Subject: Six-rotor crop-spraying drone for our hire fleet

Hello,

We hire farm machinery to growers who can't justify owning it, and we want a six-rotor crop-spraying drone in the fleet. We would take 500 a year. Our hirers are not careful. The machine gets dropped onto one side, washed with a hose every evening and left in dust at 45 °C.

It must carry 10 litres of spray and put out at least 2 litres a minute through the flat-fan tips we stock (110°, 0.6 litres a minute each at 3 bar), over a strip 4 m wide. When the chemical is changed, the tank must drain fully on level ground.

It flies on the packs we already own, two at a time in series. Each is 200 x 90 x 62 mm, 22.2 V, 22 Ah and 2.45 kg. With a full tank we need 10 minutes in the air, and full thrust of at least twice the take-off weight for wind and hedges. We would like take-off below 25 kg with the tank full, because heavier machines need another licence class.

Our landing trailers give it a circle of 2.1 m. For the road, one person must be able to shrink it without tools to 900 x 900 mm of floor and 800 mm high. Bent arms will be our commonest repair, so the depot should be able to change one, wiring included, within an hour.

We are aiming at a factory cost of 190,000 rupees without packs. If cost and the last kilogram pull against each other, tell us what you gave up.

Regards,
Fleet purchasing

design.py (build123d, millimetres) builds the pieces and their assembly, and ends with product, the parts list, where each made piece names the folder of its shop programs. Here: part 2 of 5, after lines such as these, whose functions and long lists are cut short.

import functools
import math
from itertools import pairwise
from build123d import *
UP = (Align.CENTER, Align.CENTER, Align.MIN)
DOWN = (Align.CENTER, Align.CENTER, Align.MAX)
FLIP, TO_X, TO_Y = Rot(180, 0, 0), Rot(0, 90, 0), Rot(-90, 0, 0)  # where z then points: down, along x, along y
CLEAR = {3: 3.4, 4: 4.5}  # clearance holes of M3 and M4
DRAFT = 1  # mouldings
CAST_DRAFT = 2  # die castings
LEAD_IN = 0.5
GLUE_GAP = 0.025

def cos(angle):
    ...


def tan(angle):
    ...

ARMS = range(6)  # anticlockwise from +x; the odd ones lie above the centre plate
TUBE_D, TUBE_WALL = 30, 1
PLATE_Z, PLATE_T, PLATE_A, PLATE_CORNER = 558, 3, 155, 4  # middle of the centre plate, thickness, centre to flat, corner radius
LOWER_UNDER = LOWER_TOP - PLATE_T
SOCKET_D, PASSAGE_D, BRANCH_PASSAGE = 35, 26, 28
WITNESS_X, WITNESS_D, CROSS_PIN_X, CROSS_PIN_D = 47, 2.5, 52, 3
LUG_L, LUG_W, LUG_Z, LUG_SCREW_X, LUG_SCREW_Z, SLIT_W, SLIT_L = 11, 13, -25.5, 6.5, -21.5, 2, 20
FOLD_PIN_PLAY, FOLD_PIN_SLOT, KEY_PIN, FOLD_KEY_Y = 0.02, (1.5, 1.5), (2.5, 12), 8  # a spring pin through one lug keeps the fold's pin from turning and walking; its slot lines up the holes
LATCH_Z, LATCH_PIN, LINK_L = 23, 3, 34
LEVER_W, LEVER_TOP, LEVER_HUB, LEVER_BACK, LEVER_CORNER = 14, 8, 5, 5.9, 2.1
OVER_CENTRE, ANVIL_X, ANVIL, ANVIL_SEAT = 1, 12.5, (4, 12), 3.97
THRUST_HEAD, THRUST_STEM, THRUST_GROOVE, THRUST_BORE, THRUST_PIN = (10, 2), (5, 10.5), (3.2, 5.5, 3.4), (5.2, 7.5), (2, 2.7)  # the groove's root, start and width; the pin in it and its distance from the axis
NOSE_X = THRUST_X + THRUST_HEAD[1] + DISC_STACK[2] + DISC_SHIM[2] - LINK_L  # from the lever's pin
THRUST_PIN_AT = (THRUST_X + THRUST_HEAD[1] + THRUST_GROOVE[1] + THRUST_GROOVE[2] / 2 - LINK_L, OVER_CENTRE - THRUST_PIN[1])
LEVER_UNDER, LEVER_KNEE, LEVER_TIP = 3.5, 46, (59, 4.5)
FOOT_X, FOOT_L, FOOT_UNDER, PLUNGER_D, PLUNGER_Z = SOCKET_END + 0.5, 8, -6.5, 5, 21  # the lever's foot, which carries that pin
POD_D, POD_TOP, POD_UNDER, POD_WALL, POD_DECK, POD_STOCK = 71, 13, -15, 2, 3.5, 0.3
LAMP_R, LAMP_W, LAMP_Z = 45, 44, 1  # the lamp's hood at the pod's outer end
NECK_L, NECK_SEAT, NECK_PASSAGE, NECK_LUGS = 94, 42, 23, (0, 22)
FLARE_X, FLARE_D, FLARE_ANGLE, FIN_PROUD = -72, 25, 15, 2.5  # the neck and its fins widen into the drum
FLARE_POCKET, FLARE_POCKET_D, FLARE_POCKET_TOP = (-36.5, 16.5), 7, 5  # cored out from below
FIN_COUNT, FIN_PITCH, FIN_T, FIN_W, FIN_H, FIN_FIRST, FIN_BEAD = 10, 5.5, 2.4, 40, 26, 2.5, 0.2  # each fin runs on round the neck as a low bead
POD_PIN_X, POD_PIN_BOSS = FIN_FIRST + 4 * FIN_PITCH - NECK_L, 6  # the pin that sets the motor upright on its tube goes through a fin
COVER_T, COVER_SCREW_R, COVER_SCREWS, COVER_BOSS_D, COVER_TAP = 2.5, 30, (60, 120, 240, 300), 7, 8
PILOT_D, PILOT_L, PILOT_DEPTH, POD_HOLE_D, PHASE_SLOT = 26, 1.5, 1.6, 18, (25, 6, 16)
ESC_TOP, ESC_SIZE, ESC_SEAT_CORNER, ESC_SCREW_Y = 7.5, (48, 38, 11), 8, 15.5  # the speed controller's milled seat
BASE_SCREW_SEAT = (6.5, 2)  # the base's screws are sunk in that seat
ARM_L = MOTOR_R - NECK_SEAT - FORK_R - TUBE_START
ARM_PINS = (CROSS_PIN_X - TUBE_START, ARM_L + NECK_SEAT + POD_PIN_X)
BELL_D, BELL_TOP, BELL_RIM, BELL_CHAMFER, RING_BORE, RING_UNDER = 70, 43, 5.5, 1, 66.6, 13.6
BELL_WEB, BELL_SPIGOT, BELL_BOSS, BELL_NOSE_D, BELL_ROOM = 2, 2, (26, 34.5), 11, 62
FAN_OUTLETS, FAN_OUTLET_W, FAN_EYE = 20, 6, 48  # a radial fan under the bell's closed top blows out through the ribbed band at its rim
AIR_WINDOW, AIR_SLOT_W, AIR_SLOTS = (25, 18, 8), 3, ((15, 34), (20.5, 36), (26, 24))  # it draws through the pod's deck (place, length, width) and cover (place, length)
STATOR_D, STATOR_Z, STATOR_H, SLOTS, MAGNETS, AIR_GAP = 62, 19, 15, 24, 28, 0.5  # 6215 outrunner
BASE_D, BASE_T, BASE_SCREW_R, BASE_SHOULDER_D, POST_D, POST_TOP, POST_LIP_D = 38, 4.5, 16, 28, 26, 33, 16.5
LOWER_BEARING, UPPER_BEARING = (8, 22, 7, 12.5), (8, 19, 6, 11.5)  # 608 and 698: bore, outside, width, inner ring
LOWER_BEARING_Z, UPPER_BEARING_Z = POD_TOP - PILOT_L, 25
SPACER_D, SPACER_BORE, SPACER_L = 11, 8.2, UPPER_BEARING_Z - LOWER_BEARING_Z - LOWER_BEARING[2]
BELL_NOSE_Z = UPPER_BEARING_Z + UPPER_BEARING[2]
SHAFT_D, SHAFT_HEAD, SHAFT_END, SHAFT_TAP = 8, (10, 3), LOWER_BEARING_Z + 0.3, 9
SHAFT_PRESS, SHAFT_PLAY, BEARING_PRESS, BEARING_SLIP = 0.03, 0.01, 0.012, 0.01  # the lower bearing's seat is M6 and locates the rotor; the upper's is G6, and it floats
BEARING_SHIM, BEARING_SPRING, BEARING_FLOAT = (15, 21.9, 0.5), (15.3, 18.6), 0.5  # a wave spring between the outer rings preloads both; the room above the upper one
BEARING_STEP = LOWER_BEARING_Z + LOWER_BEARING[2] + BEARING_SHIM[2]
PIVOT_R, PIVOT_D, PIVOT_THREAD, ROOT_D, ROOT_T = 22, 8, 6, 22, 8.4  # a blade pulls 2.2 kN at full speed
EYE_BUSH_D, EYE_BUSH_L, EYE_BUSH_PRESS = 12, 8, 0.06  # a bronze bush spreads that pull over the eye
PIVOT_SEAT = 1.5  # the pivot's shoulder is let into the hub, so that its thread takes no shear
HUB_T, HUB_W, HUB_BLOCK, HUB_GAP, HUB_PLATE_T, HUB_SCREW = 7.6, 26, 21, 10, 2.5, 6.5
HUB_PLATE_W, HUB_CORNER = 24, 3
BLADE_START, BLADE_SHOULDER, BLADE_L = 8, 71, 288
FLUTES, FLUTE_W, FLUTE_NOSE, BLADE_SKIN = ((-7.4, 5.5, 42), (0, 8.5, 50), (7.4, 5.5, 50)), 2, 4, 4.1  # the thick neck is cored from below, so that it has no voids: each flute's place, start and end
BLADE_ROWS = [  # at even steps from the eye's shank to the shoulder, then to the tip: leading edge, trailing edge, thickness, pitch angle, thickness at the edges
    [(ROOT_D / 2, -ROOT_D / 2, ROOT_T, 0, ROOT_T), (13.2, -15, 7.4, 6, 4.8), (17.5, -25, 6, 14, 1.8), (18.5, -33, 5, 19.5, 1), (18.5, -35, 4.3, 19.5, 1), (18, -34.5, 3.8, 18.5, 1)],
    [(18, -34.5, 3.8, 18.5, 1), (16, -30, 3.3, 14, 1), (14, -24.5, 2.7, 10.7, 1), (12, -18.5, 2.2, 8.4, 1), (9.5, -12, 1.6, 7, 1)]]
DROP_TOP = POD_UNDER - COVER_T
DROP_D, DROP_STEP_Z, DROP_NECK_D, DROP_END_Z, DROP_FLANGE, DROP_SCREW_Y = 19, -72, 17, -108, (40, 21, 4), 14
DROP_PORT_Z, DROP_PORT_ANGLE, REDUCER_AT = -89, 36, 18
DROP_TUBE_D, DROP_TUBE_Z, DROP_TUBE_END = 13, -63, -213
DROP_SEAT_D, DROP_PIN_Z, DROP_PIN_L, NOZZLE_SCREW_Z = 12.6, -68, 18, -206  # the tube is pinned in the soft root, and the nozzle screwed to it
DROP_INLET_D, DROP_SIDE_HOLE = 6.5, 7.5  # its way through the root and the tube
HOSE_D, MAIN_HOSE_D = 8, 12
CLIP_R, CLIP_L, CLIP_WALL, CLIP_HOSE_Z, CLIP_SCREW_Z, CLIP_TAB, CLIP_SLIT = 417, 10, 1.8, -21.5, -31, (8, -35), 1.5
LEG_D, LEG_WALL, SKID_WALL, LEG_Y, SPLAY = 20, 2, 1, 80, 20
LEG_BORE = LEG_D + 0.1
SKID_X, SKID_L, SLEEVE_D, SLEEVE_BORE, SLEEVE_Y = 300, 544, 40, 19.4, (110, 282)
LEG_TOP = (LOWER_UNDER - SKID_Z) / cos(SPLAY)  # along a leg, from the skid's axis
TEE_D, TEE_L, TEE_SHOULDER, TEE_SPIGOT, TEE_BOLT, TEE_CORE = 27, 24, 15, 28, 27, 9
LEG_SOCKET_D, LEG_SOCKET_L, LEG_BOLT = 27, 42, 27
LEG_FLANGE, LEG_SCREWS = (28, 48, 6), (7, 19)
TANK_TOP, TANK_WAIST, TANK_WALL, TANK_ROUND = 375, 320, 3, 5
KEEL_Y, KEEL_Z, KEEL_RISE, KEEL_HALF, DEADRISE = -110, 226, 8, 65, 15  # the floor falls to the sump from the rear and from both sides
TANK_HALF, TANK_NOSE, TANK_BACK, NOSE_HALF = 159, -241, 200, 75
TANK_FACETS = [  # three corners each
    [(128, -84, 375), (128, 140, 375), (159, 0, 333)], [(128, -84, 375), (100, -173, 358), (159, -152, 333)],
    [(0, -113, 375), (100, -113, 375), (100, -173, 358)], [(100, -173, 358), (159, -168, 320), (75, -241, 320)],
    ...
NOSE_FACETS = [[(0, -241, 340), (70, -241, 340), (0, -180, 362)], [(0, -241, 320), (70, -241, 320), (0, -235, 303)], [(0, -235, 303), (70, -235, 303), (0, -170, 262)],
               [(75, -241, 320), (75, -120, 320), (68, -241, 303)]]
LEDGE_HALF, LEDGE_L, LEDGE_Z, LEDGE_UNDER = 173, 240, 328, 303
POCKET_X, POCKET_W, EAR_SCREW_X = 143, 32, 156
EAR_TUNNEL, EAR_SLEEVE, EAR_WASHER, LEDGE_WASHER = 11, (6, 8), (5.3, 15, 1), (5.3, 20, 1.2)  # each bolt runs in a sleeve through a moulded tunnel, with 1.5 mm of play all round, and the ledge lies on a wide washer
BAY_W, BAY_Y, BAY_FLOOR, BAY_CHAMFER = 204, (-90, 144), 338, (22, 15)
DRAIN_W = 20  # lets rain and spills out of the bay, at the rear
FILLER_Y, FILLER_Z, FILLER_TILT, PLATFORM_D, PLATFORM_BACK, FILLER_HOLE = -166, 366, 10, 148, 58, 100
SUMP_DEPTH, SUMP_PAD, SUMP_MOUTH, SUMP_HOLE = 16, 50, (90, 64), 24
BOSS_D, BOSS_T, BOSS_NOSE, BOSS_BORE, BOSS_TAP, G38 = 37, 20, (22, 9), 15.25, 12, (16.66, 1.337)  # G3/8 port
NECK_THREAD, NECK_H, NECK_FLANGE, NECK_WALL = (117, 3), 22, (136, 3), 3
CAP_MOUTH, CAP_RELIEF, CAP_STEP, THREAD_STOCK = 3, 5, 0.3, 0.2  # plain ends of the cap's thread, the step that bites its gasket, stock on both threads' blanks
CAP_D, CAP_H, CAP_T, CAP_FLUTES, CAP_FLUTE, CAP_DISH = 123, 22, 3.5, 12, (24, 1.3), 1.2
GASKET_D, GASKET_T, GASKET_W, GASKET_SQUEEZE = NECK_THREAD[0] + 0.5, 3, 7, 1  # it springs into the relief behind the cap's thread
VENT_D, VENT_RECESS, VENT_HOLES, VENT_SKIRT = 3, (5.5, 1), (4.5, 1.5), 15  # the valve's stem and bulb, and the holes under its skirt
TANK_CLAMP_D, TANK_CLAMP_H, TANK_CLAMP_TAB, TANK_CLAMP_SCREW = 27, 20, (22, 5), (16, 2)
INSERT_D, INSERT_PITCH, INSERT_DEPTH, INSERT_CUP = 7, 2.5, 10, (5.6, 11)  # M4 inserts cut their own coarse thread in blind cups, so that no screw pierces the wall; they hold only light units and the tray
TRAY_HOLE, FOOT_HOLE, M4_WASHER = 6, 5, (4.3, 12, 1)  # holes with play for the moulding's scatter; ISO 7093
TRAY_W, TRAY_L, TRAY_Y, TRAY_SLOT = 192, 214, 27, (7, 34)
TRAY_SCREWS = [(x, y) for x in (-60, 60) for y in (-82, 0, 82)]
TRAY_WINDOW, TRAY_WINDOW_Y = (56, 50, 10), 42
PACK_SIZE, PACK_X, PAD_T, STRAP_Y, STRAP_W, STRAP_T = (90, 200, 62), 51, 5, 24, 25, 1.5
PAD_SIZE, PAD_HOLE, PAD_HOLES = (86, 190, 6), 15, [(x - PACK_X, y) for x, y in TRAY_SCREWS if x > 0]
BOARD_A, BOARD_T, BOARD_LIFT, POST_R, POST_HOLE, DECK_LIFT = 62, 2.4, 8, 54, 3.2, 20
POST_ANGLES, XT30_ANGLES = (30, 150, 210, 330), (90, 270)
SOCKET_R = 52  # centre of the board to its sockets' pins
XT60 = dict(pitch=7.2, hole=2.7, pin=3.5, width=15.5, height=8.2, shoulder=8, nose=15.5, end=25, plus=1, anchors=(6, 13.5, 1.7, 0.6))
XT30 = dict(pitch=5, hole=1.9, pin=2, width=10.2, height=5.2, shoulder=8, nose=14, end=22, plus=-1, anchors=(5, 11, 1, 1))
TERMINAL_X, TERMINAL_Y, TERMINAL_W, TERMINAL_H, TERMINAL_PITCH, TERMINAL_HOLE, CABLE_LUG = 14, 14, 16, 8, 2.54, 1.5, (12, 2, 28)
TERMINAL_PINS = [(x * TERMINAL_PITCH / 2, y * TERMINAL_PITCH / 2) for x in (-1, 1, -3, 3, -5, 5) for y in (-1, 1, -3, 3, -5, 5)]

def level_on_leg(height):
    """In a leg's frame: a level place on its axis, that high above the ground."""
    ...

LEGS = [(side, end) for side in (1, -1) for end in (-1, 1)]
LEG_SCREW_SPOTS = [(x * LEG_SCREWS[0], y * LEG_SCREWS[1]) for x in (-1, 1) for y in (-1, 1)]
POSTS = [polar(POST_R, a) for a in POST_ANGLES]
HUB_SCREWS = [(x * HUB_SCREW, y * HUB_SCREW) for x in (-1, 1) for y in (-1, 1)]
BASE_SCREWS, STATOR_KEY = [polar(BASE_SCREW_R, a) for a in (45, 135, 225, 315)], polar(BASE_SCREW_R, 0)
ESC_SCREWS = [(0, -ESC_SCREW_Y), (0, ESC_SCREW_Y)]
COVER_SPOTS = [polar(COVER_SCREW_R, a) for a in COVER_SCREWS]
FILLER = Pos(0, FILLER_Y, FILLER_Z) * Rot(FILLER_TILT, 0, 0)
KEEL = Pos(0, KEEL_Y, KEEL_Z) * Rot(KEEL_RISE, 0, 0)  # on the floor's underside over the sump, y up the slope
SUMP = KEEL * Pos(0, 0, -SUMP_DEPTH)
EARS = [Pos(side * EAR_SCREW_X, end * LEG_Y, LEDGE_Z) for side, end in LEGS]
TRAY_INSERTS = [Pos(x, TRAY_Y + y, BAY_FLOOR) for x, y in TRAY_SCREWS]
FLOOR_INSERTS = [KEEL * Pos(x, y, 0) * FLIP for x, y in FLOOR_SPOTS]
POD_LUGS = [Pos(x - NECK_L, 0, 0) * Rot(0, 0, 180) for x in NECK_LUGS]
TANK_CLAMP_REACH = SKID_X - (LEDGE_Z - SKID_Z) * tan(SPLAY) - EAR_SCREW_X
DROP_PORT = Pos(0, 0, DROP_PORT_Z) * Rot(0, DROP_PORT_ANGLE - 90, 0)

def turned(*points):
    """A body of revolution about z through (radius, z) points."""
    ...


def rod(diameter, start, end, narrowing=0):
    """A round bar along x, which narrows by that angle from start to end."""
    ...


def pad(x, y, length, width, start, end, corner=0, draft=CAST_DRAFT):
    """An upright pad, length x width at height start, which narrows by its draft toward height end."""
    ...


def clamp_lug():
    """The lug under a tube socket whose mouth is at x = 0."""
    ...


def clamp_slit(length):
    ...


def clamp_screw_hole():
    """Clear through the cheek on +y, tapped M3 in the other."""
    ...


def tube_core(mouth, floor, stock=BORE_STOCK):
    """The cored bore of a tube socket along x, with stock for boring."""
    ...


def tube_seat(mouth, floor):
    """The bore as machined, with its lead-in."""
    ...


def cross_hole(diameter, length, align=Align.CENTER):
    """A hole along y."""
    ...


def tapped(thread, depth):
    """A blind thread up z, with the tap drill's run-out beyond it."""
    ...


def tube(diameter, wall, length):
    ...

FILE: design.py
def lever_outline():
    shoulder, foot = (-math.sqrt(LEVER_TOP ** 2 - LEVER_BACK ** 2), LEVER_BACK), FOOT_X - LINK_L
    roots = [shoulder, (14, LEVER_UNDER), (foot, LEVER_UNDER + 1), (foot + FOOT_L, LEVER_UNDER)]
    with BuildSketch() as outline:
        with BuildLine():
            Polyline(shoulder, (NOSE_X, LEVER_BACK), (NOSE_X, -LEVER_HUB), (3, -LEVER_HUB), roots[1], (foot - 5, LEVER_UNDER), (foot - 3, LEVER_UNDER + 1),
                     roots[2], (foot, FOOT_UNDER), (foot + FOOT_L, FOOT_UNDER), roots[3], (LEVER_KNEE + 2, LEVER_UNDER), (LEVER_TIP[0], LEVER_TIP[1] - 3), LEVER_TIP, (LEVER_KNEE, LEVER_TOP), (0, LEVER_TOP))
            RadiusArc((0, LEVER_TOP), shoulder, -LEVER_TOP)
        make_face()
        fillet([outline.vertices().sort_by_distance((*root, 0))[0] for root in roots], LEVER_CORNER)
    return outline.sketch


def make_latch_lever():
    with BuildPart() as lever:
        with BuildSketch(Plane.XZ):
            add(lever_outline())
        extrude(amount=LEVER_W / 2, both=True)
        add(cross_hole(LATCH_PIN + 0.1, 2 * LEVER_W), mode=Mode.SUBTRACT)
        with Locations((FOOT_X - LINK_L, 0, PLUNGER_Z - LATCH_Z)):
            add(rod(PLUNGER_D, -1, FOOT_L + 1), mode=Mode.SUBTRACT)
        with Locations(Pos(NOSE_X, 0, OVER_CENTRE) * TO_X):
            radius, depth = THRUST_BORE[0] / 2, THRUST_BORE[1]
            add(turned((0, 0), (radius, 0), (radius, depth), (0, depth + radius * tan(31))), mode=Mode.SUBTRACT)
        with Locations((THRUST_PIN_AT[0], 0, THRUST_PIN_AT[1])):
            add(cross_hole(THRUST_PIN[0], 2 * LEVER_W), mode=Mode.SUBTRACT)
    return lever.part


def thrust_pad_outside():
    (head, back), (stem, length) = THRUST_HEAD, THRUST_STEM
    return [(head / 2 - LEAD_IN, 0), (head / 2, LEAD_IN), (head / 2, back), (stem / 2, back), (stem / 2, back + length - 0.3), (stem / 2 - 0.3, back + length)]


def make_thrust_pad():  # hardened; its stem guides the disc springs, and a pin in its groove keeps it in the lever
    root, start, width = THRUST_GROOVE
    with BuildPart() as thrust_pad:
        add(turned((0, 0), *thrust_pad_outside(), (0, THRUST_HEAD[1] + THRUST_STEM[1])))
        with Locations((0, 0, THRUST_HEAD[1] + start)):
            add(ring(root, THRUST_HEAD[0], width), mode=Mode.SUBTRACT)
    return thrust_pad.part


def make_arm_tube():
    """Its two holes are drilled in one jig, and set the motor square to the fold."""
    with BuildPart() as arm:
        add(tube(TUBE_D, TUBE_WALL, ARM_L))
        with Locations(*((0, 0, z) for z in ARM_PINS)):
            add(cross_hole(CROSS_PIN_D, 2 * TUBE_D), mode=Mode.SUBTRACT)
    return arm.part


# Pod and motor

def pod_body(inset=0, top=POD_TOP + POD_STOCK, under=POD_UNDER):
    """The drum with the lamp's hood, or the room within them. The outside is widest at z = 0, the room at its mouth."""
    def radius(outside, z):
        return outside - inset - (z - POD_UNDER + 12 if inset else abs(z)) * tan(CAST_DRAFT)

    drum, hood = POD_D / 2, LAMP_R
    levels = (under, top) if inset else (under, 0, top)
    with BuildPart() as lamp:
        add(turned((0, under), *((radius(hood, z), z) for z in (*levels[:-1], LAMP_Z - inset / 2)), (drum - 1 - inset, POD_TOP - 1.5 * inset), (0, POD_TOP - 1.5 * inset)))
        with BuildPart(mode=Mode.INTERSECT):
            for z in levels:
                with BuildSketch(Plane.XY.offset(z)):
                    Rectangle(LAMP_R + 1, 2 * radius(LAMP_W / 2, z), align=(Align.MIN, Align.CENTER))
            loft(ruled=True)
    with BuildPart() as body:
        add(turned((0, under), *((radius(drum, z), z) for z in levels), (0, top)))
        add(lamp.part)
    return body.part


def pod_room():
    return pod_body(POD_WALL, POD_TOP - POD_DECK, POD_UNDER - 1)


def neck_core():
    with BuildPart() as core:
        add(tube_core(-NECK_L, -NECK_SEAT))
        add(rod(NECK_PASSAGE - 1, -NECK_SEAT - 1, -ESC_SIZE[0] / 2 - 4, CAST_DRAFT))
    return core.part


def flare_cores():
    pin = turned((0, POD_UNDER), (FLARE_POCKET_D / 2, POD_UNDER), (FLARE_POCKET_D / 2 - (FLARE_POCKET_TOP - POD_UNDER) * tan(CAST_DRAFT), FLARE_POCKET_TOP), (0, FLARE_POCKET_TOP))
    return [Pos(FLARE_POCKET[0], side * FLARE_POCKET[1], 0) * pin for side in (1, -1)]


@functools.cache
def pod_casting():
    ceiling, seat, free = POD_TOP - POD_DECK, ESC_TOP - POD_STOCK, POD_D / 2 + 0.5
    with BuildPart() as neck:
        add(rod(SOCKET_D, -NECK_L, -POD_D / 4))
        add(turned((0, POD_TOP + POD_STOCK), (free + 0.5, POD_TOP + POD_STOCK), (free + 3, SOCKET_D / 2 + 1), (0, SOCKET_D / 2 + 1)), mode=Mode.SUBTRACT)  # room for the bell
        add(turned((0, POD_UNDER), (free, POD_UNDER), (free + 1, -SOCKET_D / 2 - 1), (0, -SOCKET_D / 2 - 1)), mode=Mode.SUBTRACT)  # and for the cover
    with BuildPart() as pod:
        add(pod_body())
        add(neck.part)
        with Locations(*(Pos(FLARE_X, 0, 0) * Rot(0, 0, side * FLARE_ANGLE) for side in (1, -1))):
            add(rod(FLARE_D, 0, -FLARE_X - POD_D / 4))
        for x in (FIN_FIRST + n * FIN_PITCH - NECK_L for n in range(FIN_COUNT)):
            width = max(FIN_W, FLARE_D / cos(FLARE_ANGLE) + 2 * ((x - FLARE_X) * tan(FLARE_ANGLE) + FIN_PROUD))
            with Locations((x, 0, 0)):
                for way in (1, -1):
                    add(pad(0, 0, FIN_T, width, 0, way * FIN_H / 2))
                add(turned((0, -0.6), (SOCKET_D / 2 - 0.1, -0.6), (SOCKET_D / 2 + FIN_BEAD, 0), (SOCKET_D / 2 - 0.1, 0.6), (0, 0.6)), rotation=(0, 90, 0))
        with Locations((POD_PIN_X, 0, 0)):
            add(cross_hole(POD_PIN_BOSS, FIN_W + 0.5))
        add([pod_room(), *flare_cores()], mode=Mode.SUBTRACT)
        with BuildPart():  # the cover's bosses run fully into the wall
            with Locations(*(Rot(0, 0, angle) for angle in COVER_SCREWS)):
                add(pad(COVER_SCREW_R + COVER_BOSS_D / 2, 0, 2 * COVER_BOSS_D, COVER_BOSS_D, POD_UNDER, ceiling, 3, -CAST_DRAFT))
            add(pod_body(POD_WALL / 2), mode=Mode.INTERSECT)
        add(pad(0, 0, *ESC_SIZE[:2], ceiling, seat, ESC_SEAT_CORNER, 3))  # the speed controller lies on this seat with heat-sink paste
        with Locations(*POD_LUGS):
            add(clamp_lug())
        with Locations(POD_LUGS[0]):
            add(clamp_slit(NECK_LUGS[-1] + SLIT_L), mode=Mode.SUBTRACT)
        add(neck_core(), mode=Mode.SUBTRACT)
        add(turned((0, seat), (POD_HOLE_D / 2, seat), (POD_HOLE_D / 2 + 0.3, POD_TOP + 1), (0, POD_TOP + 1)), mode=Mode.SUBTRACT)
        add(pad(PHASE_SLOT[0], 0, *PHASE_SLOT[1:], POD_TOP + 1, seat, 2, 2), mode=Mode.SUBTRACT)
        for side in (1, -1):
            add(pad(0, side * AIR_WINDOW[0], *AIR_WINDOW[1:], POD_TOP + 1, seat, 2, 2), mode=Mode.SUBTRACT)
    return pod.part


def make_pod():
    with BuildPart() as pod:
        add(pod_casting())
        add(tube_seat(-NECK_L, -NECK_SEAT), mode=Mode.SUBTRACT)
        with Locations((0, 0, POD_TOP)):
            Cylinder(POD_D / 2 + 0.5, 1, align=UP, mode=Mode.SUBTRACT)
            Cylinder(PILOT_D / 2, PILOT_DEPTH, align=DOWN, mode=Mode.SUBTRACT)
        with Locations(Pos(0, 0, ESC_TOP) * FLIP):
            add(pad(0, 0, *ESC_SIZE[:2], 0, 1, ESC_SEAT_CORNER, 0), mode=Mode.SUBTRACT)
            with Locations(*BASE_SCREWS):
                CounterBoreHole(CLEAR[3] / 2, BASE_SCREW_SEAT[0] / 2, BASE_SCREW_SEAT[1], POD_TOP - ESC_TOP)
            with Locations(*ESC_SCREWS):
                Hole(3 / 2, POD_TOP - ESC_TOP)
        with Locations(*((x, y, POD_UNDER) for x, y in COVER_SPOTS)):
            add(tapped(3, COVER_TAP), mode=Mode.SUBTRACT)
        with Locations((POD_PIN_X, 0, 0)):
            add(cross_hole(CROSS_PIN_D, 2 * FIN_W), mode=Mode.SUBTRACT)
        with Locations(*POD_LUGS):
            add(clamp_screw_hole(), mode=Mode.SUBTRACT)
    return pod.part


def make_pod_cover():  # smoked, so that the lamp shines through
    rim = -POD_UNDER * tan(CAST_DRAFT)
    with BuildPart() as cover:
        with BuildSketch():
            Circle(LAMP_R - rim)
            Rectangle(LAMP_R, LAMP_W - 2 * rim, align=(Align.MIN, Align.CENTER), mode=Mode.INTERSECT)
            Circle(POD_D / 2 - rim)
        extrude(amount=-COVER_T)
        chamfer(cover.edges().group_by(Axis.Z)[0], 1)
        with BuildSketch():
            for x, length in AIR_SLOTS:
                with Locations((x, 0), (-x, 0)):
                    SlotOverall(length, AIR_SLOT_W, rotation=90)
        extrude(amount=-COVER_T, taper=-DRAFT, mode=Mode.SUBTRACT)
        with Locations((0, DROP_SCREW_Y), (0, -DROP_SCREW_Y)):
            Cone(4, 3.9, 4.5, align=UP)
        with Locations((0, 0, -COVER_T)):
            with Locations((0, DROP_SCREW_Y), (0, -DROP_SCREW_Y)):
                Cone(2.02, 1.97, 5.3, align=UP, mode=Mode.SUBTRACT)  # heat-set inserts M3
            with Locations(*COVER_SPOTS):
                Cylinder(CLEAR[3] / 2, COVER_T, align=UP, mode=Mode.SUBTRACT)
    return cover.part


def base_outside():
    flange = POD_TOP + BASE_T
    return [(PILOT_D / 2 - 0.325, LOWER_BEARING_Z), (PILOT_D / 2 - 0.025, LOWER_BEARING_Z + 0.3), (PILOT_D / 2 - 0.025, POD_TOP), (BASE_D / 2, POD_TOP), (BASE_D / 2, flange), (BASE_SHOULDER_D / 2, flange),
            (BASE_SHOULDER_D / 2, STATOR_Z), (POST_D / 2 - GLUE_GAP, STATOR_Z), (POST_D / 2 - GLUE_GAP, POST_TOP - LEAD_IN), (POST_D / 2 - GLUE_GAP - LEAD_IN, POST_TOP)]


def base_inside():
    step, lip, lower, upper = BEARING_STEP, BELL_NOSE_Z + BEARING_FLOAT, (LOWER_BEARING[1] - BEARING_PRESS) / 2, (UPPER_BEARING[1] + BEARING_SLIP) / 2
    return [(lower + 0.3, LOWER_BEARING_Z), (lower, LOWER_BEARING_Z + 0.3), (lower, step), (upper + 0.3, step), (upper, step + 0.3), (upper, lip), (POST_LIP_D / 2, lip), (POST_LIP_D / 2, POST_TOP)]


def make_motor_base():  # both bearings go in from below, and lift bears on the lower one's shoulder; a spring pin keys the stator
    with BuildPart() as base:
        add(turned(*base_outside(), *base_inside()[::-1]))
        with Locations(*((x, y, POD_TOP) for x, y in BASE_SCREWS)):
            Cylinder(3 / 2, BASE_T, align=UP, mode=Mode.SUBTRACT)
        with Locations((*STATOR_KEY, POD_TOP)):
            Cylinder(KEY_PIN[0] / 2, BASE_T, align=UP, mode=Mode.SUBTRACT)
    return base.part


def bell_outside():
    rim, spigot, boss = BELL_TOP - BELL_RIM, RING_BORE / 2 - GLUE_GAP, BELL_BOSS[0] / 2
    return [(BELL_NOSE_D / 2, BELL_NOSE_Z), (BELL_NOSE_D / 2, BELL_BOSS[1]), (boss, BELL_BOSS[1]), (boss, rim - BELL_SPIGOT), (spigot - LEAD_IN, rim - BELL_SPIGOT), (spigot, rim - BELL_SPIGOT + LEAD_IN),
            (spigot, rim), (BELL_D / 2, rim), (BELL_D / 2, BELL_TOP - BELL_CHAMFER), (BELL_D / 2 - BELL_CHAMFER, BELL_TOP)]


def make_bell_cap():
    with BuildPart() as cap:
        add(turned((SHAFT_D / 2, BELL_NOSE_Z), *bell_outside(), (SHAFT_D / 2, BELL_TOP)))
        for diameter, ceiling in ((BELL_ROOM, BELL_TOP - BELL_RIM), (FAN_EYE, BELL_TOP - BELL_WEB)):  # room for the windings, and the fan's eye
            with BuildSketch(Plane.XY.offset(ceiling)):
                Circle(diameter / 2)
                Circle(BELL_BOSS[0] / 2, mode=Mode.SUBTRACT)
            extrude(amount=BELL_NOSE_Z - ceiling, mode=Mode.SUBTRACT)
        with BuildSketch(Plane.XY.offset(BELL_TOP - BELL_WEB)):
            with PolarLocations(FAN_EYE / 2 - 1, FAN_OUTLETS):
                Rectangle(BELL_D / 2, FAN_OUTLET_W, align=(Align.MIN, Align.CENTER))
        extrude(amount=-BELL_RIM - BELL_SPIGOT, mode=Mode.SUBTRACT)
        with Locations(*((x, y, BELL_TOP) for x, y in HUB_SCREWS)):
            Hole(3 / 2)
    return cap.part


def shaft_outside(stock=0):
    """stock: left on journal and seat for grinding."""
    seat, run, head = (SHAFT_D + SHAFT_PRESS) / 2 + stock, (SHAFT_D - SHAFT_PLAY) / 2 + stock, SHAFT_HEAD[0] / 2 - 0.025
    return [(run - LEAD_IN, SHAFT_END), (run, SHAFT_END + LEAD_IN), (run, BELL_NOSE_Z - 0.3), (seat, BELL_NOSE_Z), (seat, BELL_TOP), (head, BELL_TOP), (head, BELL_TOP + SHAFT_HEAD[1] - 0.3), (head - 0.3, BELL_TOP + SHAFT_HEAD[1])]


def make_shaft():  # its head takes the lift and centres the hub
    with BuildPart() as shaft:
        add(turned((0, SHAFT_END), *shaft_outside(), (0, BELL_TOP + SHAFT_HEAD[1])))
        with Locations((0, 0, SHAFT_END)):
            add(tapped(4, SHAFT_TAP), mode=Mode.SUBTRACT)
    return shaft.part


def make_bearing_spacer():
    return tube(SPACER_D, (SPACER_D - SPACER_BORE) / 2, SPACER_L)


# Propeller

def hub_outline(waist):
    with BuildSketch() as outline:
        SlotCenterToCenter(2 * PIVOT_R, ROOT_D)
        if waist > ROOT_D:
            Polygon(*((x * side, y * side) for side in (1, -1) for x, y in ((PIVOT_R, -ROOT_D / 2), (PIVOT_R, ROOT_D / 2), (HUB_BLOCK / 2, waist / 2), (-HUB_BLOCK / 2, waist / 2))), align=None)
    return outline.sketch


def make_hub():
    with BuildPart() as hub:
        extrude(hub_outline(HUB_W), HUB_T)
        with BuildSketch(Plane.XY.offset(HUB_T)):
            RectangleRounded(HUB_BLOCK, HUB_BLOCK, HUB_CORNER)
        extrude(amount=HUB_GAP)
        with Locations((0, 0, HUB_T + HUB_GAP)):
            Hole(SHAFT_HEAD[0] / 2)
            with Locations(*HUB_SCREWS):
                Hole(CLEAR[3] / 2)
        with Locations((0, 0, HUB_T)), GridLocations(2 * PIVOT_R, 0, 2, 1):
            CounterBoreHole(PIVOT_THREAD / 2, PIVOT_D / 2, PIVOT_SEAT)
    return hub.part


def make_hub_plate():
    with BuildPart() as plate:
        with BuildSketch():
            add(hub_outline(HUB_PLATE_W))
            with Locations(*HUB_SCREWS):
                Circle(CLEAR[3] / 2, mode=Mode.SUBTRACT)
            with GridLocations(2 * PIVOT_R, 0, 2, 1):
                Circle((PIVOT_D + 0.05) / 2, mode=Mode.SUBTRACT)
        extrude(amount=HUB_PLATE_T)
    return plate.part


def aerofoil(lead, trail, thickness, angle, edge):
    """A blade's section: thickest at a third of the chord, nearly flat below, with blunt edges."""
    shares, fullness = (0, 0.06, 0.3, 0.65, 1), (0, 0.55, 1, 0.68, 0)
    with BuildSketch() as section:
        with BuildLine():
            faces = [Edge.make_spline([(y := lead + share * (trail - lead), y * tan(angle) + way * edge / 2 + part * full * (thickness - edge)) for share, full in zip(shares, fullness)], parameters=[0, 0.12, 0.36, 0.68, 1])
                     for way, part in ((1, 0.55 + angle / 100), (-1, angle / 100 - 0.45))]
            add(faces)
            for end in (0, 1):
                Line(faces[0] @ end, faces[1] @ end)
        make_face()
    return section.sketch


def flute(y, start, end):
    """A core along the blade's pull, with slender elliptical ends that raise little stress."""
    with BuildPart() as core:
        for z in (-ROOT_T, ROOT_T / 2):
            grow = -z * tan(DRAFT)
            with BuildSketch(Plane.XY.offset(z)):
                with Locations(((start + end) / 2, y)):
                    Rectangle(end - start - 2 * FLUTE_NOSE, FLUTE_W + 2 * grow)
                with Locations((start + FLUTE_NOSE, y), (end - FLUTE_NOSE, y)):
                    Ellipse(FLUTE_NOSE + grow, FLUTE_W / 2 + grow)
        loft(ruled=True)
    return core.part


@functools.cache
def make_blade(hand):
    """hand 1 turns anticlockwise seen from above, -1 clockwise. The neck grows out of the eye's full section, with no step. Blades are paired by weight, to 0.05 g."""
    with BuildPart() as blade:
        if hand < 0:
            add(mirror(make_blade(1), Plane.XZ, mode=Mode.PRIVATE))
        else:
            for rows, (start, end) in zip(BLADE_ROWS, pairwise((BLADE_START, BLADE_SHOULDER, BLADE_L))):
                for n, row in enumerate(rows):
                    with BuildSketch(Plane.YZ.offset(start + n * (end - start) / (len(rows) - 1))):
                        add(aerofoil(*row))
                loft()
            with BuildSketch():
                Circle(ROOT_D / 2)
                split(bisect_by=Plane.YZ, keep=Keep.BOTTOM)
                Rectangle(BLADE_START, ROOT_D, align=(Align.MIN, Align.CENTER))
                Circle(EYE_BUSH_D / 2, mode=Mode.SUBTRACT)
            extrude(amount=ROOT_T / 2, both=True)
            with BuildPart(mode=Mode.SUBTRACT):
                add([flute(*place) for place in FLUTES])
                add(Pos(0, 0, -BLADE_SKIN) * blade.part, mode=Mode.INTERSECT)
    return blade.part


# Nozzle drop

def drop_cores():
    """The hollow under the flange, and the tube's seat."""
    bulkhead, seat = DROP_TUBE_Z + 3, DROP_SEAT_D / 2
    upper = turned((0, DROP_TOP), (DROP_D / 2 - 2.5, DROP_TOP), (DROP_D / 2 - 3.5, bulkhead), (0, bulkhead))
    return upper, turned((0, DROP_END_Z), (seat + LEAD_IN, DROP_END_Z), (seat, DROP_END_Z + 1), (seat, DROP_TUBE_Z), (0, DROP_TUBE_Z))


@functools.cache
def drop_moulding():
    length, width, thick = DROP_FLANGE
    with BuildPart() as root:
        add(turned((0, DROP_TOP), (DROP_D / 2, DROP_TOP), (DROP_D / 2, DROP_STEP_Z), (DROP_NECK_D / 2, DROP_STEP_Z - 4), (DROP_NECK_D / 2, DROP_END_Z), (0, DROP_END_Z)))
        with BuildSketch(Plane.XY.offset(DROP_TOP)):
            SlotOverall(length, width, rotation=90)
        extrude(amount=-thick)
        for core in drop_cores():
            add(core, mode=Mode.SUBTRACT)
    return root.part


def make_drop_root():  # soft, so that the drop bends on impact
    with BuildPart() as root:
        add(drop_moulding())
        with Locations((0, DROP_SCREW_Y, DROP_TOP), (0, -DROP_SCREW_Y, DROP_TOP)):
            Hole(CLEAR[3] / 2, DROP_FLANGE[2])
        with Locations((0, 0, DROP_PIN_Z)):
            add(cross_hole(CROSS_PIN_D, 2 * DROP_D), mode=Mode.SUBTRACT)
        with Locations(DROP_PORT):
            Cylinder(DROP_INLET_D / 2, REDUCER_AT, align=UP, mode=Mode.SUBTRACT)
    return root.part


def make_drop_tube():
    with BuildPart() as drop:
        with Locations((0, 0, DROP_TUBE_END)):
            add(tube(DROP_TUBE_D, 1, DROP_TUBE_Z - DROP_TUBE_END))
        with Locations((0, 0, DROP_PIN_Z)):
            add(cross_hole(CROSS_PIN_D, 2 * DROP_TUBE_D), mode=Mode.SUBTRACT)
        with Locations(DROP_PORT):
            Cylinder(DROP_SIDE_HOLE / 2, REDUCER_AT, align=UP, mode=Mode.SUBTRACT)
        with Locations((0, 0, NOZZLE_SCREW_Z)):
            add(rod(CLEAR[3], 0, -DROP_TUBE_D), mode=Mode.SUBTRACT)
    return drop.part


def clip_section(ease):
    """ease: what the draft takes off each face."""
    with BuildSketch() as section:
        Circle(TUBE_D / 2 + CLIP_WALL - ease)
        with Locations((0, CLIP_HOSE_Z)):
            Circle(HOSE_D / 2 + CLIP_WALL + 0.4 - ease)
        Rectangle(CLIP_TAB[0] - 2 * ease, -CLIP_TAB[1] - ease, align=(Align.CENTER, Align.MAX))
        Circle(TUBE_D / 2 + ease, mode=Mode.SUBTRACT)
        with Locations((0, CLIP_HOSE_Z)):
            Circle(HOSE_D / 2 + 0.2 + ease, mode=Mode.SUBTRACT)
        Rectangle(CLIP_SLIT + 2 * ease, TUBE_D - CLIP_TAB[1], align=(Align.CENTER, Align.MAX), mode=Mode.SUBTRACT)
    return section.sketch


def clip_moulding():
    with BuildPart() as clip:
        for x in (0, CLIP_L / 2):
            with BuildSketch(Plane.YZ.offset(x)):
                add(clip_section(x * tan(0.6 * DRAFT)))
        loft(ruled=True)
        mirror(about=Plane.YZ)
    return clip.part


def make_hose_clip():
    with BuildPart() as clip:
        add(clip_moulding())
        with Locations((0, 0, CLIP_SCREW_Z)):
            add(cross_hole(CLEAR[3], TUBE_D), mode=Mode.SUBTRACT)
    return clip.part

# Landing gear

def make_leg():
    with BuildPart() as leg:
        add(tube(LEG_D, LEG_WALL, LEG_TOP))
        split(bisect_by=Plane(Pos(0, 0, -TEE_SHOULDER) * level_on_leg(LOWER_UNDER)), keep=Keep.BOTTOM)
        for z, thread in ((TEE_BOLT, 3), (LEG_TOP - LEG_BOLT, 4)):
            with Locations((0, 0, z - TEE_SHOULDER)):
                add(cross_hole(CLEAR[thread], 2 * LEG_D), mode=Mode.SUBTRACT)
    return leg.part


SOLE = Plane(Rot(0, SPLAY, 0))  # a level plane, seen from a piece whose z runs up a leg


@functools.cache
def leg_socket_casting():
    length, width, thick = LEG_FLANGE
    with BuildPart() as flange:
        with BuildSketch(Plane.XY.offset(LEG_D / 2)):
            RectangleRounded(length + 3, width + 1, 5)
        extrude(amount=-1.5 * LEG_D, taper=CAST_DRAFT)
        split(bisect_by=SOLE.offset(-thick))
    with BuildPart() as socket:
        add(turned((0, LEG_D / 2), (LEG_SOCKET_D / 2 + 1, LEG_D / 2), (LEG_SOCKET_D / 2 - 0.6, -LEG_SOCKET_L), (0, -LEG_SOCKET_L)))
        add(flange.part)
        split(bisect_by=SOLE, keep=Keep.BOTTOM)
        add(turned((0, LEG_D / 2), (LEG_D / 2 - 0.2, LEG_D / 2), (LEG_D / 2 - 1.6, -LEG_SOCKET_L), (0, -LEG_SOCKET_L)), mode=Mode.SUBTRACT)
    return socket.part


def make_leg_socket():
    with BuildPart() as socket:
        add(leg_socket_casting())
        Cylinder(LEG_BORE / 2, 3 * LEG_SOCKET_L, mode=Mode.SUBTRACT)
        with Locations((0, 0, -LEG_BOLT)):
            add(cross_hole(CLEAR[4], 2 * LEG_D), mode=Mode.SUBTRACT)
        with Locations(*(SOLE.location * Pos(*spot) for spot in LEG_SCREW_SPOTS)):
            Cylinder(3 / 2, LEG_FLANGE[2], align=DOWN, mode=Mode.SUBTRACT)
    return socket.part


def tee_core():
    top = TEE_SHOULDER + TEE_SPIGOT
    return turned((0, TEE_SHOULDER), (TEE_CORE / 2 - 0.5, TEE_SHOULDER), (TEE_CORE / 2 + 0.7, top), (0, top))


@functools.cache
def tee_casting():
    top, spigot, lean = TEE_SHOULDER + TEE_SPIGOT, LEG_D / 2 - LEG_WALL - 0.2, TEE_L / 2 * tan(CAST_DRAFT)
    with BuildPart() as tee:
        add(turned((0, 0), (LEG_D / 2, 0), (LEG_D / 2, TEE_SHOULDER), (spigot, TEE_SHOULDER), (spigot, top - 1), (spigot - 1, top), (0, top)))
        with Locations(Rot(90, 0, 0)):
            add(turned((0, -TEE_L / 2), (TEE_D / 2 - lean, -TEE_L / 2), (TEE_D / 2, 0), (TEE_D / 2 - lean, TEE_L / 2), (0, TEE_L / 2)))
            add(turned((0, -TEE_L / 2), (LEG_D / 2 - 0.2, -TEE_L / 2), (LEG_D / 2 - 0.9, 0), (LEG_D / 2 - 0.2, TEE_L / 2), (0, TEE_L / 2)), mode=Mode.SUBTRACT)
        add(tee_core(), mode=Mode.SUBTRACT)
    return tee.part


def make_skid_tee():
    with BuildPart() as tee:
        add(tee_casting())
        add(cross_hole(LEG_BORE, TEE_L), mode=Mode.SUBTRACT)
        with Locations((0, 0, TEE_BOLT)):
            add(cross_hole(CLEAR[3], LEG_D), mode=Mode.SUBTRACT)
        Cylinder(3 / 2, TEE_D, align=DOWN, mode=Mode.SUBTRACT)  # the screw that locks the skid
    return tee.part


def make_skid():
    with BuildPart() as skid:
        add(tube(LEG_D, SKID_WALL, SKID_L))
        with Locations(*((0, 0, SKID_L / 2 + end * LEG_Y) for end in (-1, 1))):
            add(cross_hole(CLEAR[3], LEG_D, Align.MIN), mode=Mode.SUBTRACT)
    return skid.part


def make_skid_sleeve():
    with BuildPart() as sleeve:
        Cylinder(SLEEVE_D / 2, SLEEVE_Y[1] - SLEEVE_Y[0], align=UP)
        fillet(sleeve.edges().sort_by(Axis.Z)[-1], 15)
        fillet(sleeve.edges().filter_by(GeomType.CIRCLE).sort_by(Axis.Z)[0], 9)
        Cylinder(SLEEVE_BORE / 2, SKID_L / 2 - SLEEVE_Y[0], align=UP, mode=Mode.SUBTRACT)
    return sleeve.part


def tank_clamp_core():
    return turned((0, -LEG_D / 2), (LEG_D / 2 - 0.2, -LEG_D / 2), (LEG_D / 2 - 0.7, TANK_CLAMP_H), (0, TANK_CLAMP_H))


@functools.cache
def tank_clamp_moulding():
    (width, thick), (screw_x, screw_z) = TANK_CLAMP_TAB, TANK_CLAMP_SCREW
    with BuildPart() as tab:
        with BuildSketch(Plane.XY.offset(-LEG_D)):
            with Locations((-(TANK_CLAMP_REACH + 8) * cos(SPLAY) / 2, 0)):
                RectangleRounded((TANK_CLAMP_REACH + 8) * cos(SPLAY) + 1, width + 1, 3)
        extrude(amount=2 * LEG_D, taper=DRAFT)
        split(bisect_by=SOLE.offset(thick), keep=Keep.BOTTOM)
    with BuildPart() as clamp:
        add(turned((0, -LEG_D / 2), (TANK_CLAMP_D / 2 + 0.3, -LEG_D / 2), (TANK_CLAMP_D / 2 - 0.2, TANK_CLAMP_H), (0, TANK_CLAMP_H)))
        add(tab.part)
        add(pad(screw_x - 2.5, 0, 13, 11, -LEG_D / 2, screw_z + 5, 1.5, DRAFT))
        split(bisect_by=SOLE)
        add(tank_clamp_core(), mode=Mode.SUBTRACT)
        add(pad(screw_x, 0, LEG_D, 2.6, TANK_CLAMP_H + 1, -LEG_D / 2, 0, DRAFT), mode=Mode.SUBTRACT)
    return clamp.part


def make_tank_clamp():
    with BuildPart() as clamp:
        add(tank_clamp_moulding())
        Cylinder(LEG_BORE / 2, 3 * TANK_CLAMP_H, mode=Mode.SUBTRACT)
        with Locations((TANK_CLAMP_SCREW[0], 0, TANK_CLAMP_SCREW[1])):
            add(cross_hole(CLEAR[3], LEG_D), mode=Mode.SUBTRACT)
        with Locations(SOLE.location * Pos(-TANK_CLAMP_REACH, 0, 0)):
            Cylinder(EAR_SLEEVE[1] / 2 + 0.1, TANK_CLAMP_TAB[1], align=UP, mode=Mode.SUBTRACT)
    return clamp.part


# Tank

def faceted(half, front, back, under, top, facets, inset):
    """A block cut by facets on both sides, with round edges, that far within its outside."""
    inside, lean = Vector(0, (front + back) / 2, TANK_WAIST), tan(DRAFT)
    walls = [[(x, y, TANK_WAIST), (x + dy, y - dx, TANK_WAIST), (x - dx * lean, y - dy * lean, TANK_WAIST + way)] for x, y, dx, dy in ((half, 0, 1, 0), (0, front, 0, -1), (0, back, 0, 1)) for way in (1, -1)]
    with BuildPart() as block:
        with Locations((0, inside.Y, under + TANK_ROUND)):
            Box(3 * half, 2 * (back - front), top - under - 2 * TANK_ROUND, align=UP)
        for corners in (*walls, *facets):
            for side in (1, -1):
                a, b, c = (Vector(side * x, y, z) for x, y, z in corners)
                normal = (b - a).cross(c - a).normalized()
                split(bisect_by=Plane(a, z_dir=normal * math.copysign(1, normal.dot(inside - a))).offset(TANK_ROUND))
        offset(amount=TANK_ROUND - inset)
    return block.part


def hollow_place(x, y, length, width, floor, inset, chamfers=None):
    """A pocket in the tank's top, or what lies that far round it."""
    with BuildPart() as pocket:
        with BuildSketch(Plane.XY.offset(floor + 2)):
            with Locations((x, y)):
                Rectangle(length - 4, width - 4)
            if chamfers:
                dx, dy = length / 2 - 2, width / 2 - 2
                Polygon(*((x + sx * (dx - cx), y + sy * (dy - cy)) for sx, sy, order in ((1, -1, 1), (1, 1, -1), (-1, 1, 1), (-1, -1, -1)) for cx, cy in ((chamfers[0], 0), (0, chamfers[1]))[::order]), align=None, mode=Mode.INTERSECT)
        extrude(amount=60, taper=-1.5)
        offset(amount=2 + inset)
    return pocket.part


def insert_cup(inset):
    """An insert's pilot hole in the tank, or the cup of wall that forms over its pin."""
    with BuildPart() as cup:
        Cylinder(INSERT_CUP[0] / 2 + inset, INSERT_CUP[1] + inset, align=DOWN)
        if inset:
            fillet(cup.edges().sort_by(Axis.Z)[0], inset)
    return cup.part


def ear_tunnel(inset):
    """A bolt's way down through a ledge, made by two pins that meet at the waist, or the wall round it."""
    radius = EAR_TUNNEL / 2 + inset
    return turned((0, 0), *((radius + abs(z - TANK_WAIST) * tan(DRAFT), z - LEDGE_Z) for z in (LEDGE_Z, TANK_WAIST, LEDGE_UNDER)), (0, LEDGE_UNDER - LEDGE_Z))


def floor_facets():
    """The keel and its flank."""
    corners = [(KEEL * Pos(x, y, max(x - KEEL_HALF, 0) * tan(DEADRISE))).position for x, y in ((0, 0), (KEEL_HALF, 0), (KEEL_HALF, TANK_BACK), (TANK_HALF, 0))]
    return [corners[:3], corners[1:]]


@functools.cache
def tank_body(inset):
    """The tank's outside, or with the wall as inset the room within."""
    with BuildPart() as platform:
        with BuildSketch(Plane.XY.offset(TANK_WAIST + 8)):
            with Locations((0, FILLER_Y)):
                Circle(PLATFORM_D / 2 - TANK_ROUND)
                Rectangle(PLATFORM_D - 2 * TANK_ROUND, PLATFORM_BACK, align=(Align.CENTER, Align.MIN))
            split(bisect_by=Plane.XZ.offset(-FILLER_Y - PLATFORM_BACK))
        extrude(amount=60, taper=1.5)
        split(bisect_by=Plane(FILLER).offset(-TANK_ROUND), keep=Keep.BOTTOM)
        offset(amount=TANK_ROUND - inset)
    with BuildPart() as sump:
        for size, z in (((SUMP_PAD - 5, SUMP_PAD - 5), TANK_ROUND), (SUMP_MOUTH, SUMP_DEPTH + 25)):
            with BuildSketch(Plane(SUMP).offset(z)):
                Rectangle(*size)
        loft(ruled=True)
        offset(amount=TANK_ROUND - inset)
    with BuildPart() as blend:  # at the root of the ledges
        for x in (TANK_HALF - 4, TANK_HALF + 2.5 - inset * tan(22.5)):
            with BuildSketch(Plane.YZ.offset(x)):
                grow = TANK_HALF + 2 - x - inset / cos(45)
                with Locations((0, (LEDGE_UNDER + LEDGE_Z) / 2)):
                    RectangleRounded(LEDGE_L + 2 * grow, LEDGE_Z - LEDGE_UNDER + 2 * grow, TANK_ROUND + grow)
        loft(ruled=True)
        mirror(about=Plane.YZ)
    with BuildPart() as tank:
        add(faceted(TANK_HALF, TANK_NOSE + 6, TANK_BACK, SUMP.position.Z, TANK_TOP, TANK_FACETS + floor_facets(), inset))
        add(faceted(NOSE_HALF, TANK_NOSE, -120, 262, 362, NOSE_FACETS, inset))
        add(faceted(LEDGE_HALF, -LEDGE_L / 2, LEDGE_L / 2, LEDGE_UNDER, LEDGE_Z, [], inset))
        add([blend.part, platform.part, sump.part])
        add(hollow_place(0, sum(BAY_Y) / 2, BAY_W - 2, BAY_Y[1] - BAY_Y[0] - 2, BAY_FLOOR, inset, BAY_CHAMFER), mode=Mode.SUBTRACT)
        add(hollow_place(0, TANK_BACK, DRAIN_W, 3 * (TANK_BACK - BAY_Y[1]), BAY_FLOOR, inset), mode=Mode.SUBTRACT)
        for side, end in LEGS:
            pocket = hollow_place(side * (POCKET_X + 25), end * LEG_Y, 50, POCKET_W, LEDGE_Z, inset)
            add([pocket, pocket.mirror(Plane.XY.offset((LEDGE_Z + LEDGE_UNDER) / 2))], mode=Mode.SUBTRACT)  # for the clamp's tab above the ledge, and for the nut below
        with Locations(*EARS):
            add(ear_tunnel(inset), mode=Mode.SUBTRACT)
        with Locations(*TRAY_INSERTS, *FLOOR_INSERTS):
            add(insert_cup(inset), mode=Mode.SUBTRACT)
    return tank.part


def make_tank():
    with BuildPart() as tank:
        add(tank_body(0))
        add(tank_body(TANK_WALL), mode=Mode.SUBTRACT)
        for place, diameter in ((FILLER, FILLER_HOLE), (SUMP, SUMP_HOLE)):
            with Locations(place):
                Cylinder(diameter / 2, 3 * TANK_WALL, mode=Mode.SUBTRACT)
    return tank.part


def neck_body(stock):
    outside, (flange, thick), bore = NECK_THREAD[0] / 2, NECK_FLANGE, FILLER_HOLE / 2 - NECK_WALL
    thread = [(outside + 2 * stock, thick), (outside + stock, NECK_H)] if stock else [(outside, thick), (outside, NECK_H - 1), (outside - 1, NECK_H)]
    return turned((bore, -TANK_WALL), (FILLER_HOLE / 2 - 0.3, -TANK_WALL), (FILLER_HOLE / 2 - 0.2, 0), (flange / 2, 0), (flange / 2, thick - 1), (flange / 2 - 1, thick), *thread,
                  (outside - NECK_WALL - 0.5, NECK_H), (outside - NECK_WALL - 0.9, thick), (bore + 0.2, thick))


def make_filler_neck():
    """Spin-welded to the tank. The strainer hangs on the ledge inside."""
    return neck_body(0)


def cap_body(*bore):
    land, roof = NECK_THREAD[0] / 2 - GASKET_W, CAP_H - CAP_T
    with BuildPart() as cap:
        add(turned((0, CAP_H), (CAP_D / 2 - 1.9, CAP_H), (CAP_D / 2 - 0.4, CAP_H - 1.5), (CAP_D / 2, 0), (NECK_THREAD[0] / 2 + 0.7, 0), (NECK_THREAD[0] / 2 + 0.5, CAP_MOUTH), *bore, (land, roof), (land - 1, roof + CAP_DISH), (0, roof + CAP_DISH)))
        with PolarLocations(CAP_D / 2 + CAP_FLUTE[0] / 2 - CAP_FLUTE[1], CAP_FLUTES, 180 / CAP_FLUTES):
            Cone(CAP_FLUTE[0] / 2, CAP_FLUTE[0] / 2 + CAP_H * tan(DRAFT), CAP_H, align=UP, mode=Mode.SUBTRACT)
        with Locations((0, 0, CAP_H)):
            CounterBoreHole(VENT_D / 2, VENT_RECESS[0] / 2, VENT_RECESS[1])
            with PolarLocations(VENT_HOLES[0], 2):
                Hole(VENT_HOLES[1] / 2)
    return cap.part


def make_filler_cap():
    major, roof = NECK_THREAD[0] / 2, CAP_H - CAP_T
    return cap_body((major, CAP_MOUTH), (major, roof - CAP_STEP), (major - 2, roof - CAP_STEP), (major - 2, roof))


def make_cap_gasket():  # closed-cell EPDM, drawn free
    return tube(GASKET_D, GASKET_W, GASKET_T)


def boss_outside():
    nose, spigot = BOSS_NOSE[0] / 2, SUMP_HOLE / 2 - 0.2
    return [(nose, -BOSS_T - BOSS_NOSE[1]), (nose, -BOSS_T), (BOSS_D / 2 - 1, -BOSS_T), (BOSS_D / 2, 1 - BOSS_T), (BOSS_D / 2, 0), (spigot, 0), (spigot, TANK_WALL - LEAD_IN), (spigot - LEAD_IN, TANK_WALL)]


def make_sump_boss():
    """Spin-welded under the sump, z = 0 on the tank."""
    end = -BOSS_T - BOSS_NOSE[1]
    return turned((G38[0] / 2, end), *boss_outside(), (BOSS_BORE / 2, TANK_WALL), (BOSS_BORE / 2, end + BOSS_TAP), (G38[0] / 2, end + BOSS_TAP))


def make_battery_tray():
    with BuildPart() as tray:
        with BuildSketch() as outline:
            Rectangle(TRAY_W, TRAY_L)
            chamfer(outline.vertices(), 10)
            with GridLocations(0, 2 * STRAP_Y, 1, 4):
                SlotOverall(TRAY_SLOT[1], TRAY_SLOT[0], rotation=90, mode=Mode.SUBTRACT)
            with GridLocations(2 * PACK_X, 2 * TRAY_WINDOW_Y, 2, 2):
                RectangleRounded(*TRAY_WINDOW, mode=Mode.SUBTRACT)
            with Locations(*TRAY_SCREWS):
                Circle(TRAY_HOLE / 2, mode=Mode.SUBTRACT)
        extrude(amount=PLATE_T)
    return tray.part


def make_pack_pad():
    with BuildPart() as foam:
        with BuildSketch():
            RectangleRounded(*PAD_SIZE)
            with Locations(*PAD_HOLES):
                Circle(PAD_HOLE / 2, mode=Mode.SUBTRACT)
        extrude(amount=PAD_T)
    return foam.part


# Distribution board

def socket_places(angles):
    """On the board: x outward through a socket, from between its pins."""
    return [Rot(0, 0, angle) * Pos(SOCKET_R, 0, 0) for angle in angles]


XT60_PLACES, XT30_PLACES = socket_places(60 * k for k in ARMS), socket_places(XT30_ANGLES)
TERMINAL_PLACES = [Pos(TERMINAL_X, TERMINAL_Y, 0), Pos(-TERMINAL_X, TERMINAL_Y, 0)]  # plus, minus


def anchor_holes(ahead, apart, length, width, less=0):
    with BuildSketch() as holes:
        with Locations((ahead, -apart / 2), (ahead, apart / 2)):
            SlotOverall(length - less, width - less) if length > width else Circle((width - less) / 2)
    return holes.sketch


def make_board():
    with BuildPart() as board:
        with BuildSketch():
            RegularPolygon(BOARD_A, 12, major_radius=False, rotation=15)
            with Locations(*POSTS):
                Circle(POST_HOLE / 2, mode=Mode.SUBTRACT)
            for places, kind in ((XT60_PLACES, XT60), (XT30_PLACES, XT30)):
                with Locations(*places):
                    add(anchor_holes(*kind["anchors"]), mode=Mode.SUBTRACT)
                    with GridLocations(0, kind["pitch"], 1, 2):
                        Circle(kind["hole"] / 2, mode=Mode.SUBTRACT)
            with Locations(*TERMINAL_PLACES), Locations(*TERMINAL_PINS):
                Circle(TERMINAL_HOLE / 2, mode=Mode.SUBTRACT)
        extrude(amount=BOARD_T)
    return board.part


# Standard parts

CAP_HEADS = {3: (5.5, 3, 2.5), 4: (7, 4, 3), 5: (8.5, 5, 4)}  # ISO 4762: across, high, key
BUTTON_HEADS = {3: (5.7, 1.65, 2), 4: (7.6, 2.2, 2.5), 6: (10.5, 3.3, 4)}  # ISO 7380
COUNTERSUNK_HEAD = (6.7, 1.86, 2)  # ISO 10642 M3
LOCK_NUTS = {3: (5.5, 2.4, 4), 4: (7, 3.2, 5), 5: (8, 4.7, 6.2)}  # ISO 10511: across flats, hexagon, height
SHOULDER_SCREW, SHOULDER_L = (13, 2.5, 4, 5), PIVOT_SEAT + HUB_GAP + HUB_PLATE_T  # head across and high, key, thread's length
STANDOFF_AF, STANDOFF_STUD = 5.5, 6
INSERT_THREAD = 9
RIVET_HEAD = (5.25, 1.8)
PLUNGER_PIN, PLUNGER_STROKE, PLUNGER_HEX, PLUNGER_GRIP = 3, 3, (6, 2), (5, 18, 6)


def hexagon(across, start, end):
    with BuildPart() as prism:
        with BuildSketch(Plane.XY.offset(start)):
            RegularPolygon(across / 2, 6, major_radius=False)
        extrude(amount=end - start)
    return prism.part


def socket_screw(thread, length, head, key):
    """head: its outline from the shank up to the top."""
    top = head[-1][1]
    with BuildPart() as screw:
        add(turned((0, -length), (0.38 * thread, -length), (thread / 2, 0.12 * thread - length), *head, (0, top)))
        add(hexagon(key, top - 0.5 * key, top), mode=Mode.SUBTRACT)
    return screw.part


def cap_screw(thread, length):
    across, high, key = CAP_HEADS[thread]
    return socket_screw(thread, length, [(thread / 2, 0), (across / 2, 0), (across / 2, 0.9 * high), (0.45 * across, high)], key)


def button_screw(thread, length):
    across, high, key = BUTTON_HEADS[thread]
    with BuildPart() as screw:
        with BuildSketch(Plane.XZ):
            with BuildLine():
                Polyline((0.62 * key, high), (0, high), (0, -length), (0.38 * thread, -length), (thread / 2, 0.12 * thread - length), (thread / 2, 0), (across / 2, 0), (across / 2, 0.15 * high))
                RadiusArc((across / 2, 0.15 * high), (0.62 * key, high), -0.6 * across)
            make_face()
        revolve(axis=Axis.Z)
        add(hexagon(key, 0.4 * high, high), mode=Mode.SUBTRACT)
    return screw.part


def countersunk_screw(length):
    across, high, key = COUNTERSUNK_HEAD
    return socket_screw(3, length, [(3 / 2, -high), (across / 2, 0)], key)


def make_shoulder_screw():
    (across, high, key, thread), shoulder = SHOULDER_SCREW, SHOULDER_L
    return socket_screw(PIVOT_THREAD, shoulder + thread, [(PIVOT_THREAD / 2, -shoulder), (PIVOT_D / 2 - 0.01, -shoulder), (PIVOT_D / 2 - 0.01, 0), (across / 2, 0), (across / 2, high - 0.4), (across / 2 - 0.4, high)], key)


def lock_nut(thread):
    across, body, high = LOCK_NUTS[thread]
    with BuildPart() as nut:
        add(hexagon(across, 0, body))
        add(turned((0, body), (0.47 * across, body), (0.4 * across, high), (0, high)))
        Hole(thread / 2)
    return nut.part


def ring(bore, outside, width):
    return tube(outside, (outside - bore) / 2, width)


def inner_ring(bearing):
    return ring(bearing[0], bearing[3], bearing[2])


def outer_ring(bearing):
    return ring(bearing[3] + 0.2, bearing[1], bearing[2])


def pin(diameter, length, bore=0):
    lead = diameter / 10
    return turned((bore / 2, 0), (diameter / 2 - lead, 0), (diameter / 2, lead), (diameter / 2, length - lead), (diameter / 2 - lead, length), (bore / 2, length))


def spring_pin(length, diameter=CROSS_PIN_D):
    with BuildPart() as slotted:
        add(pin(diameter, length, 0.6 * diameter))
        Box(diameter, 0.5, length, align=(Align.MIN, Align.CENTER, Align.MIN), mode=Mode.SUBTRACT)
    return slotted.part
